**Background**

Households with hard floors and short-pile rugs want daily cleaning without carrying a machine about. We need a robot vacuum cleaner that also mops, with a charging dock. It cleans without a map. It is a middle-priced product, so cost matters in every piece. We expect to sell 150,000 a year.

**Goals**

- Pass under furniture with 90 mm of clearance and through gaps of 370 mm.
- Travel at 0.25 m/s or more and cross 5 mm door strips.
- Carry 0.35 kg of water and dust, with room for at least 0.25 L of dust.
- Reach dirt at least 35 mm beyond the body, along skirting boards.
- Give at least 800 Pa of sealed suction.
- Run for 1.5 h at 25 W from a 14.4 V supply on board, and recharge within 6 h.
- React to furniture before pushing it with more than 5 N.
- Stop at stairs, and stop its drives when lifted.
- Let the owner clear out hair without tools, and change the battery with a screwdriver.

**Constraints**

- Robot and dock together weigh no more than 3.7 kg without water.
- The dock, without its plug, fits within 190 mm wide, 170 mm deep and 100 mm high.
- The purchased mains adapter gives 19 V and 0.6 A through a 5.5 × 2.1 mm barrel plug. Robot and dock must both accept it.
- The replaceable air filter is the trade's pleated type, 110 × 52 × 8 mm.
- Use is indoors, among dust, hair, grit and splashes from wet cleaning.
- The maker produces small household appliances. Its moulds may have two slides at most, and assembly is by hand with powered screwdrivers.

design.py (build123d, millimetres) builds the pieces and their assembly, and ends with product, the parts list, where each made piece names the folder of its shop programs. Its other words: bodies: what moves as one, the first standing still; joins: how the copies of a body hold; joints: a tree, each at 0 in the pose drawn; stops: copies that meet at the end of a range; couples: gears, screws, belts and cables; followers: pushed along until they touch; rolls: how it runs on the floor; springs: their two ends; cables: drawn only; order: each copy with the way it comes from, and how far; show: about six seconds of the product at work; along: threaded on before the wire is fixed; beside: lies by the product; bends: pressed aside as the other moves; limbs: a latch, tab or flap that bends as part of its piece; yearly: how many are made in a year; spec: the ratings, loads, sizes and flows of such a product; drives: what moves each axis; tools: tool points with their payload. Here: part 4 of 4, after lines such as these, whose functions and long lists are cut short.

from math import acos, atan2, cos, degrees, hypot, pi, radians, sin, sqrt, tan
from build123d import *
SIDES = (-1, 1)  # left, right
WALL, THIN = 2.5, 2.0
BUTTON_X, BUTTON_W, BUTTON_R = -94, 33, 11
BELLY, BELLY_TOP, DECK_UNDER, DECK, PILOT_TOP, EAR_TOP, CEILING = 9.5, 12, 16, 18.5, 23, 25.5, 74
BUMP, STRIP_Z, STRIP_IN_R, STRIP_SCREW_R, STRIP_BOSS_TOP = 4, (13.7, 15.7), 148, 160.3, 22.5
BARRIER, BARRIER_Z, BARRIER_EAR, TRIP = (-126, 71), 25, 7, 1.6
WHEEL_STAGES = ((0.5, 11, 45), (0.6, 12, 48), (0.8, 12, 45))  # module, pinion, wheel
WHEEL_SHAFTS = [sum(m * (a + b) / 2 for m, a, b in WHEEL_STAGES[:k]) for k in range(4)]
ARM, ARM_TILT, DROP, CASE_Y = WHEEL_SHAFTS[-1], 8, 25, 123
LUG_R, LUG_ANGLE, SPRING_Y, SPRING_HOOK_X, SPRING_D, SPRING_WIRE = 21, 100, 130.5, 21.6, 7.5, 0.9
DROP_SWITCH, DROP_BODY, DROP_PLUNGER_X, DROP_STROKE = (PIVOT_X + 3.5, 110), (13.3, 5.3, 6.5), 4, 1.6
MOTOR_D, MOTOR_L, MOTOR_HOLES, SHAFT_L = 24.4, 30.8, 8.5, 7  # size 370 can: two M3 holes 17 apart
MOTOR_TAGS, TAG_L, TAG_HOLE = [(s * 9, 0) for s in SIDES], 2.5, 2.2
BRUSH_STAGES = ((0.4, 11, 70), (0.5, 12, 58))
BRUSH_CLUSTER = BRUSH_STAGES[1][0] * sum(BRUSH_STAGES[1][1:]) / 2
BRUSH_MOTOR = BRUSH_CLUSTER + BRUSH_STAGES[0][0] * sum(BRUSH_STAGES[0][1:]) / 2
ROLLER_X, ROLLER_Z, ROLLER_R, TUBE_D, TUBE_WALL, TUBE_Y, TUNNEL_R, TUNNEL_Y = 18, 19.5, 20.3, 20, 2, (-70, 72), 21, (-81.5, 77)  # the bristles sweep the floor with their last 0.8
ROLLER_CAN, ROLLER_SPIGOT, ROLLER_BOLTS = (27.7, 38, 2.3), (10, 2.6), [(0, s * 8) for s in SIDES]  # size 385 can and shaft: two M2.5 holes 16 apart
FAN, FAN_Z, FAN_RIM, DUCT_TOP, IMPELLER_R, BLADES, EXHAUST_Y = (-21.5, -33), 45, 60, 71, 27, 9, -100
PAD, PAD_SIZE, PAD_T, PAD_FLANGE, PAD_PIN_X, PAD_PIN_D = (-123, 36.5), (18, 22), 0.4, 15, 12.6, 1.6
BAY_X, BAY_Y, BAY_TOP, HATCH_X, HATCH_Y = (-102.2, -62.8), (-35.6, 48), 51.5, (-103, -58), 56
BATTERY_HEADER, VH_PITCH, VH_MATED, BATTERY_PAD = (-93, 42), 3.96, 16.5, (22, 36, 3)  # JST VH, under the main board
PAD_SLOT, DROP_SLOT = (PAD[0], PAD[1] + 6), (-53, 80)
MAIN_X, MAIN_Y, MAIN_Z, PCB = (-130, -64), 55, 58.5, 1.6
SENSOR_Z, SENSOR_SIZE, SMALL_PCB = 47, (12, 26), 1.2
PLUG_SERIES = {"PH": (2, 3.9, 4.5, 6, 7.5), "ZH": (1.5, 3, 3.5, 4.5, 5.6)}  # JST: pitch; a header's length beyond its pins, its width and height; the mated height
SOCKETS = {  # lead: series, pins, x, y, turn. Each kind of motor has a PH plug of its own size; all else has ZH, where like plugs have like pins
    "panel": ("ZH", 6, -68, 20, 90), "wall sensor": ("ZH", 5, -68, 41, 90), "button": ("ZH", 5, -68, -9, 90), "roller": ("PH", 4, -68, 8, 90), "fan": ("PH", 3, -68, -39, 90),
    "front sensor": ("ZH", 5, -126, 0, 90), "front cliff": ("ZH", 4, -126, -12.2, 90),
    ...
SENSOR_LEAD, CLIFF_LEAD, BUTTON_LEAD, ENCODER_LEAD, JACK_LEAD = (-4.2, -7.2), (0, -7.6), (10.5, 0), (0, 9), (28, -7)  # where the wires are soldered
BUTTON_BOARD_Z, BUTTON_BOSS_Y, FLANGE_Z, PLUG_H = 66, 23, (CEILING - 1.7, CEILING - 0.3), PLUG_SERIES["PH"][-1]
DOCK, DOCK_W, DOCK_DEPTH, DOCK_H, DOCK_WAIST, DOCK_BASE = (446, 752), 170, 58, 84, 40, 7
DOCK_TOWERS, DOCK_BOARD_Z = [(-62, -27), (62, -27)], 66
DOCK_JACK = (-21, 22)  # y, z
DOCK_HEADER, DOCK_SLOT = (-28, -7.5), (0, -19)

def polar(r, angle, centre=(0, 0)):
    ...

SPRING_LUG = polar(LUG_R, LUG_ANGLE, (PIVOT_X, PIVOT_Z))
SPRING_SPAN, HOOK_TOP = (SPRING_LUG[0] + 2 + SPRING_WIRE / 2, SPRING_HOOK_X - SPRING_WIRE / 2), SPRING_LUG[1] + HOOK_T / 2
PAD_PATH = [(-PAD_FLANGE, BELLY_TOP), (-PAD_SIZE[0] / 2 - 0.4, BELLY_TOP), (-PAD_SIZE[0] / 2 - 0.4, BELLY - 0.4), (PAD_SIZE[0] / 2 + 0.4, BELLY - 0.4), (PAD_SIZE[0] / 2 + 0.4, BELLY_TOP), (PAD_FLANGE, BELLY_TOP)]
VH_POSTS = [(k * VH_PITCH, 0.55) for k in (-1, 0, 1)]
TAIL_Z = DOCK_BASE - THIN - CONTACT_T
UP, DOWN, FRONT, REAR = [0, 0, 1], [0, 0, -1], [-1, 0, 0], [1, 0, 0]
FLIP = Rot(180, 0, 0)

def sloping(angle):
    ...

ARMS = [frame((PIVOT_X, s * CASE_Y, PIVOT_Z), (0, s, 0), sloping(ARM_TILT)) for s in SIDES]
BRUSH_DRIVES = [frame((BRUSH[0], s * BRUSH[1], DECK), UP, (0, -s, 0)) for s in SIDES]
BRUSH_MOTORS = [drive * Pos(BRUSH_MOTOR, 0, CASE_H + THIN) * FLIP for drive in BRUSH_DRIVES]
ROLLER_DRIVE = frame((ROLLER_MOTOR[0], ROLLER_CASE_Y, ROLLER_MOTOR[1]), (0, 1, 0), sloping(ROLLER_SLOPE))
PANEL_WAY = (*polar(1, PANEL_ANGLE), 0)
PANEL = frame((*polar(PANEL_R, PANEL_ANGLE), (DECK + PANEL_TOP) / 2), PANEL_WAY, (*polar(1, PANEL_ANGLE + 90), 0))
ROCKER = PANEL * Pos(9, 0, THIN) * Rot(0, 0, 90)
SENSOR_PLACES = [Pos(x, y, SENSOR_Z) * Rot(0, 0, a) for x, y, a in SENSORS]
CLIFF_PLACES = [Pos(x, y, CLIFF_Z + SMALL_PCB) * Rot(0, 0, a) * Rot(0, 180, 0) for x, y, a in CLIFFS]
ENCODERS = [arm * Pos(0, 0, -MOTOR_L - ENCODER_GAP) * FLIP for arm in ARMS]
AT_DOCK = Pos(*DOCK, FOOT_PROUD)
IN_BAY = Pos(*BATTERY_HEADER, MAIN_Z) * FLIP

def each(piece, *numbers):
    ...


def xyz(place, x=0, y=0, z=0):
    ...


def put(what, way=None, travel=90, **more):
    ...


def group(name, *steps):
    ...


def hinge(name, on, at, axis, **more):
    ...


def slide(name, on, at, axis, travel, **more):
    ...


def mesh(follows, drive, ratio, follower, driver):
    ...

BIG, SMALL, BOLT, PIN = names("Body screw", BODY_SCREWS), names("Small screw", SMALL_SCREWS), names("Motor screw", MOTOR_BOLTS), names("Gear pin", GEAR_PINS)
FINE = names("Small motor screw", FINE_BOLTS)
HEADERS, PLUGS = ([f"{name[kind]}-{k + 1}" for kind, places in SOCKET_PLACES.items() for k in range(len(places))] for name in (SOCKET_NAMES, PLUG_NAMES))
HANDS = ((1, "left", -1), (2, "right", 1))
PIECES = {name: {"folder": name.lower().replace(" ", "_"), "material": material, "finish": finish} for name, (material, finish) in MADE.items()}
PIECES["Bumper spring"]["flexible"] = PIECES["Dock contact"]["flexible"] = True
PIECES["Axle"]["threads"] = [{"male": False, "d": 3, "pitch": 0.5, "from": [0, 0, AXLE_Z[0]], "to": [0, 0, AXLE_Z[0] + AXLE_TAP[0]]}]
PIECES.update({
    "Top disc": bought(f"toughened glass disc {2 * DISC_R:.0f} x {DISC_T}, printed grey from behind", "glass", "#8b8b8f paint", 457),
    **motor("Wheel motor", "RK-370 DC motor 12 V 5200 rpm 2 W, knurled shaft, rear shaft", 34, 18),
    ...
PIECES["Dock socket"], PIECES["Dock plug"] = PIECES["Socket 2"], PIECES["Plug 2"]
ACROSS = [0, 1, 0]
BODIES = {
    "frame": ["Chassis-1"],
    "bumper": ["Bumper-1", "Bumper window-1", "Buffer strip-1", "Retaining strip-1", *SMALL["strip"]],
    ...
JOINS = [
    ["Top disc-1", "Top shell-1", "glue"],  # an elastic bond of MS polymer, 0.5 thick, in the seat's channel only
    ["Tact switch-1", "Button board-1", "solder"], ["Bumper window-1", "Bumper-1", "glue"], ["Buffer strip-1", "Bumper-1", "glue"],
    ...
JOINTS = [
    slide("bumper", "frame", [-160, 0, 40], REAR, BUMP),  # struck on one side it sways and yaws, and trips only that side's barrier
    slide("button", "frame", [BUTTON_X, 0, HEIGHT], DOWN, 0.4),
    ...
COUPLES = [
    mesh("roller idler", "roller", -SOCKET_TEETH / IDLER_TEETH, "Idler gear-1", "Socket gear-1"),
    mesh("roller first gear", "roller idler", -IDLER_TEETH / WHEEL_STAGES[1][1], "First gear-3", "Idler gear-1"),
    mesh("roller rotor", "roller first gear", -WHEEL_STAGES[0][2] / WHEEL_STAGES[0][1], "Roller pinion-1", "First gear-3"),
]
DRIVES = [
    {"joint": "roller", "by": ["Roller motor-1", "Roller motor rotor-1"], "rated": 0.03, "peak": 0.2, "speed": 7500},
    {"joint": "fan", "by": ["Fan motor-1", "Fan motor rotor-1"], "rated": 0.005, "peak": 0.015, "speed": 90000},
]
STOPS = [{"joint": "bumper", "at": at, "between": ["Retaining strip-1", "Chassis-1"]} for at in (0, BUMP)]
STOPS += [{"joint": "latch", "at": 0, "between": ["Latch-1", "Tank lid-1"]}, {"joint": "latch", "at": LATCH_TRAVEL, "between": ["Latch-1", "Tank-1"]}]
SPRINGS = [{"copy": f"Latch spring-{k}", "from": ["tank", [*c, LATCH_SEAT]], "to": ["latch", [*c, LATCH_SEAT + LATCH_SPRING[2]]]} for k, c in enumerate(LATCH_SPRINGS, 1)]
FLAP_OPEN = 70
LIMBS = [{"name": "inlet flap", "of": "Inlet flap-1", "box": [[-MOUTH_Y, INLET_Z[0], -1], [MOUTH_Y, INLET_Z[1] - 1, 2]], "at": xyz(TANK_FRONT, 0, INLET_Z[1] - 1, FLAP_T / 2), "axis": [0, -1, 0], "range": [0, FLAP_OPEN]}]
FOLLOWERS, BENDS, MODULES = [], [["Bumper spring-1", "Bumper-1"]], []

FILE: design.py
for (k, side, s), arm, brush in zip(HANDS, ARMS, BRUSH_DRIVES):
    case, housing, out, inward = f"{side.title()} gear case-1", f"{side.title()} wheel housing-1", [0, s, 0], [0, -s, 0]
    tufts = each("Tuft", 3 * k - 2, 3 * k - 1, 3 * k)
    BODIES.update({
        f"{side} arm": [case, f"Gear case lid-{k}", f"Wheel motor-{k}", f"Encoder spacer-{k}", f"Encoder board-{k}", f"Axle bush-{k}", f"Lid bush-{k}", *PIN[f"arm {k}"], *BOLT[f"arm {k}"], *SMALL[f"arm {k}"]],
        f"{side} wheel": [f"Wheel-{k}", f"Tyre-{k}", f"Axle-{k}", f"Axle gear-{k}", f"Axle clip-{k}", f"Wheel screw-{k}"],
        f"{side} second gear": [f"Second gear-{k}"], f"{side} first gear": [f"First gear-{k}"],
        f"{side} rotor": [f"Wheel motor rotor-{k}", f"Motor pinion-{k}", f"Encoder magnet-{k}"],
        f"{side} drop plunger": [f"Drop plunger-{k}"],
        f"{side} brush": [f"Brush gear-{k}", f"Brush hub-{k}", *tufts, *SMALL[f"brush {k}"]],
        f"{side} brush cluster": [f"Brush cluster-{k}"], f"{side} brush rotor": [f"Brush motor rotor-{k}", f"Brush pinion-{k}"],
    })
    JOINS += [
        [f"Motor pinion-{k}", f"Wheel motor rotor-{k}", "press"], [f"Encoder magnet-{k}", f"Wheel motor rotor-{k}", "press"], [f"Encoder board-{k}", f"Wheel motor-{k}", "solder"],
        [f"Axle bush-{k}", case, "press"], [f"Lid bush-{k}", f"Gear case lid-{k}", "press"], *([pin, case, "press"] for pin in PIN[f"arm {k}"]),
        [f"Axle gear-{k}", f"Axle-{k}", "press"], [f"Tyre-{k}", f"Wheel-{k}", "overmould"], [f"Well tape-{k}", housing, "glue"],
        [f"Drop switch-{k}", "Chassis-1", "press"],  # a light push; the arm keeps it in its pocket
        [f"Brush pinion-{k}", f"Brush motor rotor-{k}", "press"], [PIN[f"brush {k}"][0], f"Brush case-{k}", "press"], *([f"Brush hub-{k}", tuft, "overmould"] for tuft in tufts),
    ]
    train = [f"{side} {name}" for name in ("rotor", "first gear", "second gear", "wheel")]
    gears = [f"{name}-{k}" for name in ("Motor pinion", "First gear", "Second gear", "Axle gear")]
    brush_train = [f"{side} brush{name}" for name in (" rotor", " cluster", "")]
    brush_gears = [f"Brush {name}-{k}" for name in ("pinion", "cluster", "gear")]
    JOINTS += [
        hinge(f"{side} arm", "frame", xyz(arm), ACROSS, range=[0, DROP], lifted=True, after={f"{side} brush": -50 * (s < 0)}),
        *(hinge(name, f"{side} arm", xyz(arm, x), ACROSS) for name, x in zip(train, WHEEL_SHAFTS)),
        slide(f"{side} drop plunger", "frame", [DROP_SWITCH[0] + DROP_PLUNGER_X, s * DROP_SWITCH[1], DECK + 5], DOWN, DROP_STROKE),
        *(hinge(name, "frame", xyz(brush, x), UP) for name, x in zip(brush_train, (BRUSH_MOTOR, BRUSH_CLUSTER, 0))),
    ]
    for stages, joints, wheels in ((WHEEL_STAGES, train, gears), (BRUSH_STAGES, brush_train, brush_gears)):
        COUPLES += [mesh(joints[n], joints[n + 1], -big / small, wheels[n], wheels[n + 1]) for n, (_, small, big) in reversed(list(enumerate(stages)))]
    DRIVES += [
        {"joint": f"{side} wheel", "by": [f"Wheel motor-{k}", f"Wheel motor rotor-{k}"], "rated": 0.12, "peak": 0.6, "speed": 510},
        {"joint": f"{side} brush", "by": [f"Brush motor-{k}", f"Brush motor rotor-{k}"], "rated": 0.04, "peak": 0.25, "speed": 970},
    ]
    STOPS += [{"joint": f"{side} arm", "at": at, "between": [case, housing]} for at in (0, DROP)]
    SPRINGS.append({"copy": f"Wheel spring-{k}", "from": [f"{side} arm", [SPRING_SPAN[0], s * SPRING_Y, SPRING_LUG[1]]], "to": ["frame", [SPRING_SPAN[1], s * SPRING_Y, SPRING_LUG[1]]]})
    FOLLOWERS.append({"joint": f"{side} drop plunger", "between": [f"Drop plunger-{k}", case], "toward": -1})
    MODULES += [
        group(f"{side} lid", put(f"Gear case lid-{k}"), put(f"Lid bush-{k}", inward, 20)),
        group(f"{side} tyre", put(f"Wheel-{k}"), put(f"Tyre-{k}", in_place="poured")),
        group(f"{side} wheel arm", put(case), put([f"Wheel motor-{k}", f"Wheel motor rotor-{k}"], inward, 50), put(BOLT[f"arm {k}"], out, 30), put(f"Motor pinion-{k}", out, 30),
              put([f"Axle bush-{k}", *PIN[f"arm {k}"]], out, 30), put([f"First gear-{k}", f"Axle gear-{k}"], out, 30), put(f"Axle-{k}", inward, 50),
              put(f"Axle clip-{k}", path=[[round(-6 * v, 3) for v in sloping(ARM_TILT)], [0, s * 20, 0]]), put(f"Second gear-{k}", out, 30),
              put(f"@{side} lid", out, 30), put(SMALL[f"arm {k}"], out, 30), put(f"@{side} tyre", inward, 50), put(f"Wheel screw-{k}", inward, 40),
              put(f"Encoder spacer-{k}", inward, 30), put(f"Encoder board-{k}", inward, 30), put(f"Encoder magnet-{k}", inward, 30)),
        group(f"{side} brush motor", put(f"Brush case lid-{k}"), put([f"Brush motor-{k}", f"Brush motor rotor-{k}"], UP, 30), put(BOLT[f"brush {k}"], DOWN, 20), put(f"Brush pinion-{k}", DOWN, 20)),
        group(f"{side} brush drive", put(f"Brush case-{k}"), put(PIN[f"brush {k}"], UP, 30), put(f"Brush gear-{k}", UP, 40), put(f"Brush cluster-{k}", UP, 30),
              put(f"@{side} brush motor", UP, 30), put(SMALL[f"brush case {k}"], UP, 60)),
        group(f"{side} side brush", put(tufts), put(f"Brush hub-{k}", UP, 20)),
    ]

ORDER = [
    *MODULES,
    group("socket", put("Socket gear-1"), put(["Socket bearing inner ring-1", "Socket bearing outer ring-1"], [0, -1, 0], 20)),
    group("roller lid", put("Roller gear lid-1"), put("Socket pin-1", [0, -1, 0], 20)),
    group("roller drive", put("Roller gear case-1"), put(["Roller motor-1", "Roller motor rotor-1"], [0, -1, 0], 30), put(FINE["roller"], ACROSS, 30), put("Roller pinion-1", ACROSS, 30),
          put(PIN["roller"], ACROSS, 30), put("First gear-3", ACROSS, 30), put("@socket", ACROSS, 30), put("Idler gear-1", ACROSS, 30), put("@roller lid", ACROSS, 30), put(SMALL["roller lid"], ACROSS, 30)),
    group("cleaning head", put("Roller housing-1"), put("@roller drive", ACROSS, 60), put(SMALL["roller drive"], ACROSS, 30)),
    group("roller cap", put("Bearing cap-1"), put(["Bearing inner ring-1", "Bearing outer ring-1"], ACROSS, 20)),
    group("brush roller", put("Roller tube-1"), put(each("Bristle row", 1, 2, 3, 4), ACROSS, 160), put("Drive plug-1", ACROSS, 30), put("Idle plug-1", [0, -1, 0], 30), put("Roller pin-1", [0, -1, 0], 30), put("@roller cap", [0, -1, 0], 30)),
    group("guard", put("Roller guard-1"), put("Guard lip-1", path=[[0, 0, 0.1], [-3, 0, 0], [0, 0, 30]]), put("Lip clamp-1", UP, 30), put(SMALL["lip"], DOWN, 20)),
    group("fan wheel", put("Impeller-1"), put("Impeller shroud-1", UP, 20)),
    group("inlet duct", put("Fan cover-1"), put("Duct lid-1", UP, 30)),
    group("blower", put("Fan scroll-1"), put(["Fan motor-1", "Fan motor rotor-1"], DOWN, 30), put(FINE["fan"], UP, 30), put("@fan wheel", UP, 30)),
    group("caster wheel", put("Caster roller-1"), put("Caster axle-1", ACROSS, 40)),
    group("swivel", put("Caster fork-1"), put("Caster stem-1", DOWN, 45), put("@caster wheel", DOWN, 30)),
    *(group(f"cliff window {k}", put(f"Cliff holder-{k}"), put(each("Cliff lens", 2 * k - 1, 2 * k), DOWN, 10)) for k in (1, 2, 3)),
    group("panel", put("Switch panel-1"), put(["Power switch-1", "Charging socket-1"], PANEL_WAY, 40), put("Socket nut-1", [-v for v in PANEL_WAY], 30)),
    group("controller", put("Main board-1"), put(HEADERS, UP, 20), put("Battery socket-1", DOWN, 20)),
    group("button unit", put("Button board-1"), put(["Tact switch-1", "Tact plunger-1"], UP, 20)),
    group("lid", put("Top shell-1"), put("Button-1", DOWN, 30), put("@button unit", DOWN, 30), put(SMALL["button board"], DOWN, 30), put("Top disc-1", UP, 20)),
    group("bumper shell", put("Bumper-1"), put(["Bumper window-1", "Buffer strip-1"], FRONT, 170)),
    group("hatch", put("Battery hatch-1"), put("Battery pad-1", UP, 20)),
    group("tray", put("Filter tray-1"), put("Bin seal-1", UP, 30)),
    group("filter", put("Pleated filter-1"), put("Filter seal-1", UP, 20)),
    group("bin cover", put("Bin lid-1"), put("Bin seal-2", DOWN, 20)),
    group("rear module", put("Tank-1"), put(each("Wick", 1, 2), DOWN, 20), put(each("Latch spring", 1, 2), UP, 50), put("Latch-1", UP, 50), put("Tank lid-1", UP, 30), put("@tray", UP, 50), put("Mesh-1", UP, 50),
          put("Foam filter-1", UP, 50), put("@filter", UP, 50), put("@bin cover", UP, 30), put("Filler plug-1", UP, 20), put("Inlet flap-1", FRONT, 20), put("Bin gasket-1", FRONT, 20), put("Mop cloth-1", DOWN, 20)),
    group("beacon", put("Dock board-1"), put("Dock socket-1", DOWN, 20)),
    group("dock top", put("Dock housing-1"), put("Dock window-1", [0, -1, 0], 40), put("Dock lens-1", UP, 20), put("@beacon", DOWN), put("Beam guide-1", DOWN), put(SMALL["dock board"] + SMALL["beam guide"], DOWN),
          put("Charging socket-2", REAR, 30), put("Socket nut-2", path=[[-12, 0, 0], [0, 0, -50]]), put("Dock plug-1", DOWN, 60)),
    group("dock", put("Dock base-1"), put(each("Dock contact", 1, 2), DOWN, 20), put(each("Contact holder", 1, 2), DOWN, 20), put(SMALL["contacts"], DOWN, 20), put("@dock top", UP), put(BIG["dock"], DOWN),
          put(each("Dock foot", 1, 2, 3, 4), DOWN, 20), put("Adapter plug-1", REAR, 30)),
    put("Chassis-1"),
    put(each("Charging pad", 1, 2), DOWN, 30),
    *(put(f"@cliff window {k}", UP) for k in (1, 2, 3)), put(each("Cliff board", 1, 2, 3), UP), put(SMALL["cliffs"], UP),
    *(put([f"Drop switch-{k}", f"Drop plunger-{k}"], UP) for k in (1, 2)),
    put(each("Light barrier", 1, 2), UP), put(SMALL["barriers"], UP),
    put("@swivel", DOWN, 60), put("Caster clip-1", FRONT, 10), put("Bumper spring-1", UP), put(SMALL["leaf"], UP),
    put(["@left wheel arm"], UP), put(["@right wheel arm"], UP), put(["Left wheel housing-1", "Right wheel housing-1"], UP), put(BIG["wells"], UP),
    put(each("Wheel spring", 1, 2), UP), put(each("Well tape", 1, 2), UP),
    put("@left brush drive", UP), put("@right brush drive", UP), put(BIG["brush drives"], UP),
    put("@cleaning head", UP), put(BIG["roller"], UP),
    put(each("Fan mount", 1, 2, 3), UP), put("@blower", UP), put("@inlet duct", UP), put(each("Fan sleeve", 1, 2, 3), UP), put(each("Fan screw", 1, 2, 3), UP),
    put(each("Sensor board", 1, 2, 3, 4), UP), put(each("Sensor hood", 1, 2, 3), UP), put(SMALL["sensors"], UP), put("@controller", UP), put(SMALL["main board"], UP), put("@panel", UP), put(PLUGS, UP, 20),
    put("@rear module", REAR, 130), put("@lid", UP), put(BIG["shell"], DOWN),
    put("@bumper shell", FRONT, 200), put("Retaining strip-1", DOWN, 30), put(SMALL["strip"], DOWN, 30),
    put("Bottom cover-1", DOWN, 30), put(BIG["cover"], DOWN, 30),
    put("Battery plug-1", DOWN, 60), put("Battery-1", DOWN, 60), put("@hatch", DOWN, 40, turn={"at": [HATCH_X[1], 0, BELLY], "axis": ACROSS, "angle": -60}), put(SMALL["hatch"], DOWN, 30),
    put("@brush roller", path=[[0, -5.3, 0], [0, 0, -50]]), put("@guard", DOWN, 40),
    put("@left side brush", DOWN, 30), put("@right side brush", DOWN, 30), put(SMALL["brush 1"] + SMALL["brush 2"], DOWN, 20),
    put("@dock", UP),
]


CORES = ("red", "black", "yellow", "white", "blue")


def lead(colours, corners, d=1, end="frame"):
    """Wires side by side along straight runs, with bends of three diameters and more; the last run lies on the body named."""
    corners, spread = [Vector(c) for c in corners], d / 2 / sin(pi / len(colours)) if len(colours) > 1 else 0
    ways = [(b - a).normalized() for a, b in zip(corners, corners[1:])]
    across = Plane(corners[0], z_dir=ways[0]).x_dir
    points = [(corners[0], ways[0], across)]
    for corner, before, after in zip(corners[1:], ways, ways[1:]):
        turn = before.get_angle(after)
        setback = (3.1 * d + spread) * tan(radians(turn) / 2)
        if (corner - before * setback - points[-1][0]).dot(before) > 0.5:
            points.append((corner - before * setback, before, across))
        across = across.rotate(Axis((0, 0, 0), before.cross(after)), turn)
        points.append((corner + after * setback, after, across))
    if (corners[-1] - points[-1][0]).dot(ways[-1]) < 0.5:
        points.pop()
    points.append((corners[-1], ways[-1], across))
    rounded = lambda v: [round(c, 3) for c in v]
    core = lambda angle: [[end if n >= len(points) - 2 else "frame", rounded(at + side.rotate(Axis((0, 0, 0), way), angle) * spread), rounded(way)] for n, (at, way, side) in enumerate(points)]
    return [{"d": d, "finish": f"{colour} plastic", "through": core(360 * k / len(colours))} for k, colour in enumerate(colours)]


LOFT = MAIN_Z + PCB + PLUG_H + 4.5  # the level at which leads cross over the boards


def plugged(name, *corners, colours=None, pin=0, **more):
    """A lead that rises from its plug on the main board: all its cores, or those given, so many pitches from the plug's middle."""
    series, pins, x, y, turn = SOCKETS[name]
    pitch, *_, mated = PLUG_SERIES[series]
    x, y = polar(pin * pitch, turn, (x, y))
    return lead(colours or CORES[:pins], [(x, y, MAIN_Z + PCB + mated), (x, y, LOFT), *corners], **more)


def onto(place, x, y, z, run):
    """The last run of a lead, straight along the local z of a placed piece onto a point of it."""
    return xyz(place, x, y, z + run), xyz(place, x, y, z)


def down_to(point):
    return (*point[:2], LOFT), point


def at_dock(*corners):
    return [xyz(AT_DOCK, *c) for c in corners]


# Rails
#   Battery: 4S lithium-ion pack, 14.4 V, by a 10 A VH plug on 18 AWG wire and a 7 A slow fuse to a 45 A P-FET, whose gate the rocker works
#   VM, behind that FET, feeds every drive: 1.7 A in use, 6.8 A with all motors at their peak
#   3.3 V, 0.3 A: step-down converter for the controller and all sensors, fed by a diode each from VM and from the charging input, so that a flat robot wakes on its dock
#   Charge: 19 V, 0.6 A from the adapter, by the dock's contacts and the pads or by the side socket; a MAX1873T holds 16.8 V and 0.6 A by itself, ahead of the rocker's FET; the controller can only stop it
# Drivers and inputs; each lead has the name of its plug on the main board; the 12 V motors are pulsed down from VM
#   Wheel motors: a DRV8870 bridge each, 1 A limit; their Hall encoders on timer inputs: "wheel", 5 cores
#   Side brush and roller motors: a 5.7 A low-side switch with a shunt each: "brush", 2 cores, 0.45 A peak; "roller", 2 cores to each pole, 2.3 A peak
#   Fan: its own driver on VM, with a speed signal: "fan", 3 cores, 1.6 A peak
#   Drop switches (closed while the wheel is on the floor), bumper barriers and start button: digital inputs that stop the motors: "drop", 2 cores; "barrier", 3; "button", 4
#   Cliff and obstacle sensors: analogue inputs, read with the emitters on and off; beacon receivers: digital inputs: "cliff", 4 cores; "sensor", 5
#   Rocker and side socket: "panel", 4 cores; charging pads: "pad", 1 core each; battery with thermistor: 3 cores to the header under the board
#   A motor's plug fits only the socket of its kind; the ZH plugs that fit each other (drop and barrier, button and sensor, both pads) share supply and ground pins
SENSOR_PADS = [xyz(place, *SENSOR_LEAD, SMALL_PCB) for place in SENSOR_PLACES]
CLIFF_PADS = [xyz(place, *CLIFF_LEAD) for place in CLIFF_PLACES]
LEADS = [
    # The pack plugs into the main board through the roof of its bay; its lead is long enough to draw it out first
    *(lead([colour], [xyz(IN_BAY, x, y, VH_MATED), xyz(IN_BAY, x, y, 41 + x / 2), (-80 + x / 2, 45 + x / 2, 17.5 - x / 2), (-80 + x / 2, 45 + x / 2, 42), (-80 + x / 2, 35.2, 42)], d)
      for colour, (x, y), d in zip(("red", "white", "black"), VH_POSTS, (1.8, 1, 1.8))),
    # The button's lead lies in a loop, so that the top shell can be lifted and unplugged
    plugged("button", (-48, -26, LOFT), (-48, -52, 70), (-57, -52, 69), (-59, -1, 70.5), (-76, 0, 70.5), (BUTTON_X + BUTTON_LEAD[0], 0, BUTTON_BOARD_Z + SMALL_PCB + 0.6), colours=CORES[:4], d=0.8),
    plugged("front sensor", *down_to(SENSOR_PADS[0])),
    *(plugged(f"{side} sensor", (-121, s * 57, LOFT), (*SENSOR_PADS[k][:2], 63), SENSOR_PADS[k]) for k, side, s in HANDS),
    plugged("wall sensor", (-70, 58, LOFT), (-72, 82, LOFT), (-78, 105, 58), (-75, 144.3, 56), (-52, 146, 58), (-40, 145.3, 66), (*SENSOR_PADS[3][:2], 66), SENSOR_PADS[3]),
    plugged("front cliff", (-134, -17, LOFT), (-140, -19, 30), (*CLIFF_PADS[0][:2], 30), CLIFF_PADS[0]),
    plugged("fan", (-61.3, -45, LOFT), (-61.3, -45, 21.5), (-46, FAN[1], 21.5), (FAN[0] + MOTOR_TAGS[0][0] - 0.25, FAN[1], 21.5)),
    plugged("panel", (-50, 26, 68), (-20, 56, 62), (20, 81, 62), (53, 99, 56), *onto(PANEL * FLIP, -10, 0, 13 - THIN, 13), colours=CORES[1:3], pin=-2),
    lead(CORES[:2], at_dock((DOCK_W / 2 - 13.2, *DOCK_JACK), (60, -12, DOCK_JACK[1]), (*JACK_LEAD, 40), (*JACK_LEAD, DOCK_BOARD_Z)), 1.3),
    lead(["black"], at_dock((DOCK_W / 2 + 23.8, *DOCK_JACK), (DOCK_W / 2 + 36, *DOCK_JACK), (DOCK_W / 2 + 48, 20, 18), (DOCK_W / 2 + 58, 70, 1.5), (DOCK_W / 2 + 62, 130, 1.5)), 3),
]
for (k, side, s), colour, tag in zip(HANDS, CORES, MOTOR_TAGS):
    encoder_pad, hole, brush_motor = xyz(ENCODERS[k - 1], *ENCODER_LEAD, SMALL_PCB), (PAD_SLOT[0], s * PAD_SLOT[1]), BRUSH_MOTORS[k - 1] * FLIP
    dock_pin, dock_slot = (DOCK_HEADER[0] + s, DOCK_HEADER[1]), (DOCK_SLOT[0] + s, DOCK_SLOT[1])
    LEADS += [
        # The wheel's lead hangs in a loop, as the arm swings
        plugged(f"{side} wheel", (-70, s * 59, LOFT), (-70, s * 62, 44), (-66, s * 74, 33), (encoder_pad[0], s * 80, encoder_pad[2]), encoder_pad, end=f"{side} arm"),
        plugged(f"{side} cliff", (-106, s * 80, LOFT), (-86, s * 128, 42), (-82, s * 134.3, 24.8), (-68, s * 134.3, 24.8), (*CLIFF_PADS[k][:2], CLIFF_PADS[k][2] + 0.8)),
        plugged(f"{side} barrier", (-134, s * 27, LOFT), (-134, s * 32, 44), (-116, s * 57, 31), (BARRIER[0] + 3, s * (BARRIER[1] - 5), 31)),
        # The drop switch is wired at its outer pins, common and normally closed; the middle one, normally open, stays free
        *(plugged(f"{side} drop", (-75 + p / 2, s * 60, LOFT), (-75 + p / 2, s * 72, 60), (-66, s * 80 + p / 2, 30), (DROP_SLOT[0] + p / 2, s * DROP_SLOT[1], 26), (DROP_SLOT[0] + p / 2, s * DROP_SLOT[1], 13.4), (DROP_SWITCH[0] + x, s * 100, 13.4),
                  (DROP_SWITCH[0] + x, s * (DROP_SWITCH[1] - 0.25), 15.6), colours=[c], pin=(p + 1) / 2) for c, x, p in zip(CORES, (-5, 5), SIDES)),
        # The right brush's motor is poled the other way round, so that the brushes turn against each other and both sweep inward
        *(plugged(f"{side} brush", *down_to(xyz(brush_motor, *t, MOTOR_L + TAG_L)), colours=[c], pin=p / 2, d=1.3) for c, t, p in zip(CORES, MOTOR_TAGS[::-s], SIDES)),
        # One pole of each pair: to a pad, a tag of the roller motor, a tag of the rocker, a contact of the dock
        plugged(f"{side} pad", (-112, s * 59, LOFT), (-112, s * 59, 50), (*hole, 36), (*hole, PAD_PATH[2][1] + PAD_T), colours=[colour], pin=s / 2, d=1.1),
        plugged("roller", (-56, 12 + 2 * s, LOFT), (-50, 18 + 2 * s, 48), *onto(ROLLER_DRIVE * FLIP, *tag, ROLLER_CAN[1] + TAG_L, 12), colours=[colour] * 2, pin=s),
        plugged("panel", (-50, 30 + s, 68), (-20, 60 + s, 62), (20, 85 + s, 62), (48, 96 + s, 60), (50, 112, 50 + s), *onto(ROCKER * FLIP, s * 3.5, 0, 17.1, 5), colours=["red"], pin=2 + s / 2, d=1.1),
        lead([colour], at_dock((*dock_pin, DOCK_BOARD_Z - PLUG_H), (*dock_pin, 45), (-52 + s, -14, 30), (*dock_slot, 20), (*dock_slot, 2), (s * (PAD[1] - 2), DOCK_SLOT[1], TAIL_Z - 0.4)), 1.1),
    ]

product = {
    "name": "Robot vacuum cleaner with mop tank and charging dock",
    "yearly": 150000,
    "pieces": PIECES,
    "bodies": BODIES,
    "joins": JOINS,
    "joints": JOINTS,
    "stops": STOPS,
    "couples": COUPLES,
    "followers": FOLLOWERS,
    "springs": SPRINGS,
    "limbs": LIMBS,
    "bends": BENDS,
    "drives": DRIVES,
    "rolls": {"along": FRONT, "wheels": [["left wheel", "Tyre-1"], ["right wheel", "Tyre-2"], ["caster roller", "Caster roller-1"]]},
    "tools": [{"on": "Tank-1", "at": [110, 0, 35], "payload_kg": 0.35}],  # water and dust
    "beside": ["Dock base-1"],
    "cables": sum(LEADS, []),
    "order": ORDER,
    "show": [
        {"move": {"button": 0.4}, "seconds": 0.3}, {"move": {"button": 0}, "seconds": 0.3},
        {"move": {"roll": 300, "left brush": -900, "right brush": 900, "roller": -2160, "fan": 7200}, "seconds": 3, "steady": True},
        {"move": {"bumper": BUMP}, "seconds": 0.3},
        {"move": {"roll": 100, "bumper": 0, "caster": 180, "left brush": -1440, "right brush": 1440, "roller": -3600, "fan": 12240}, "seconds": 2, "steady": True},
    ],
    "spec": {"grams": 3330, "volts": 14.4, "watts": 25, "run_hours": 1.5,
             "flows": [{"of": "air", "in": [ROLLER_X + 17, 0, 30], "out": [50, -110, 53], "open": {"inlet flap": FLAP_OPEN}, "bore": 6}]},
}
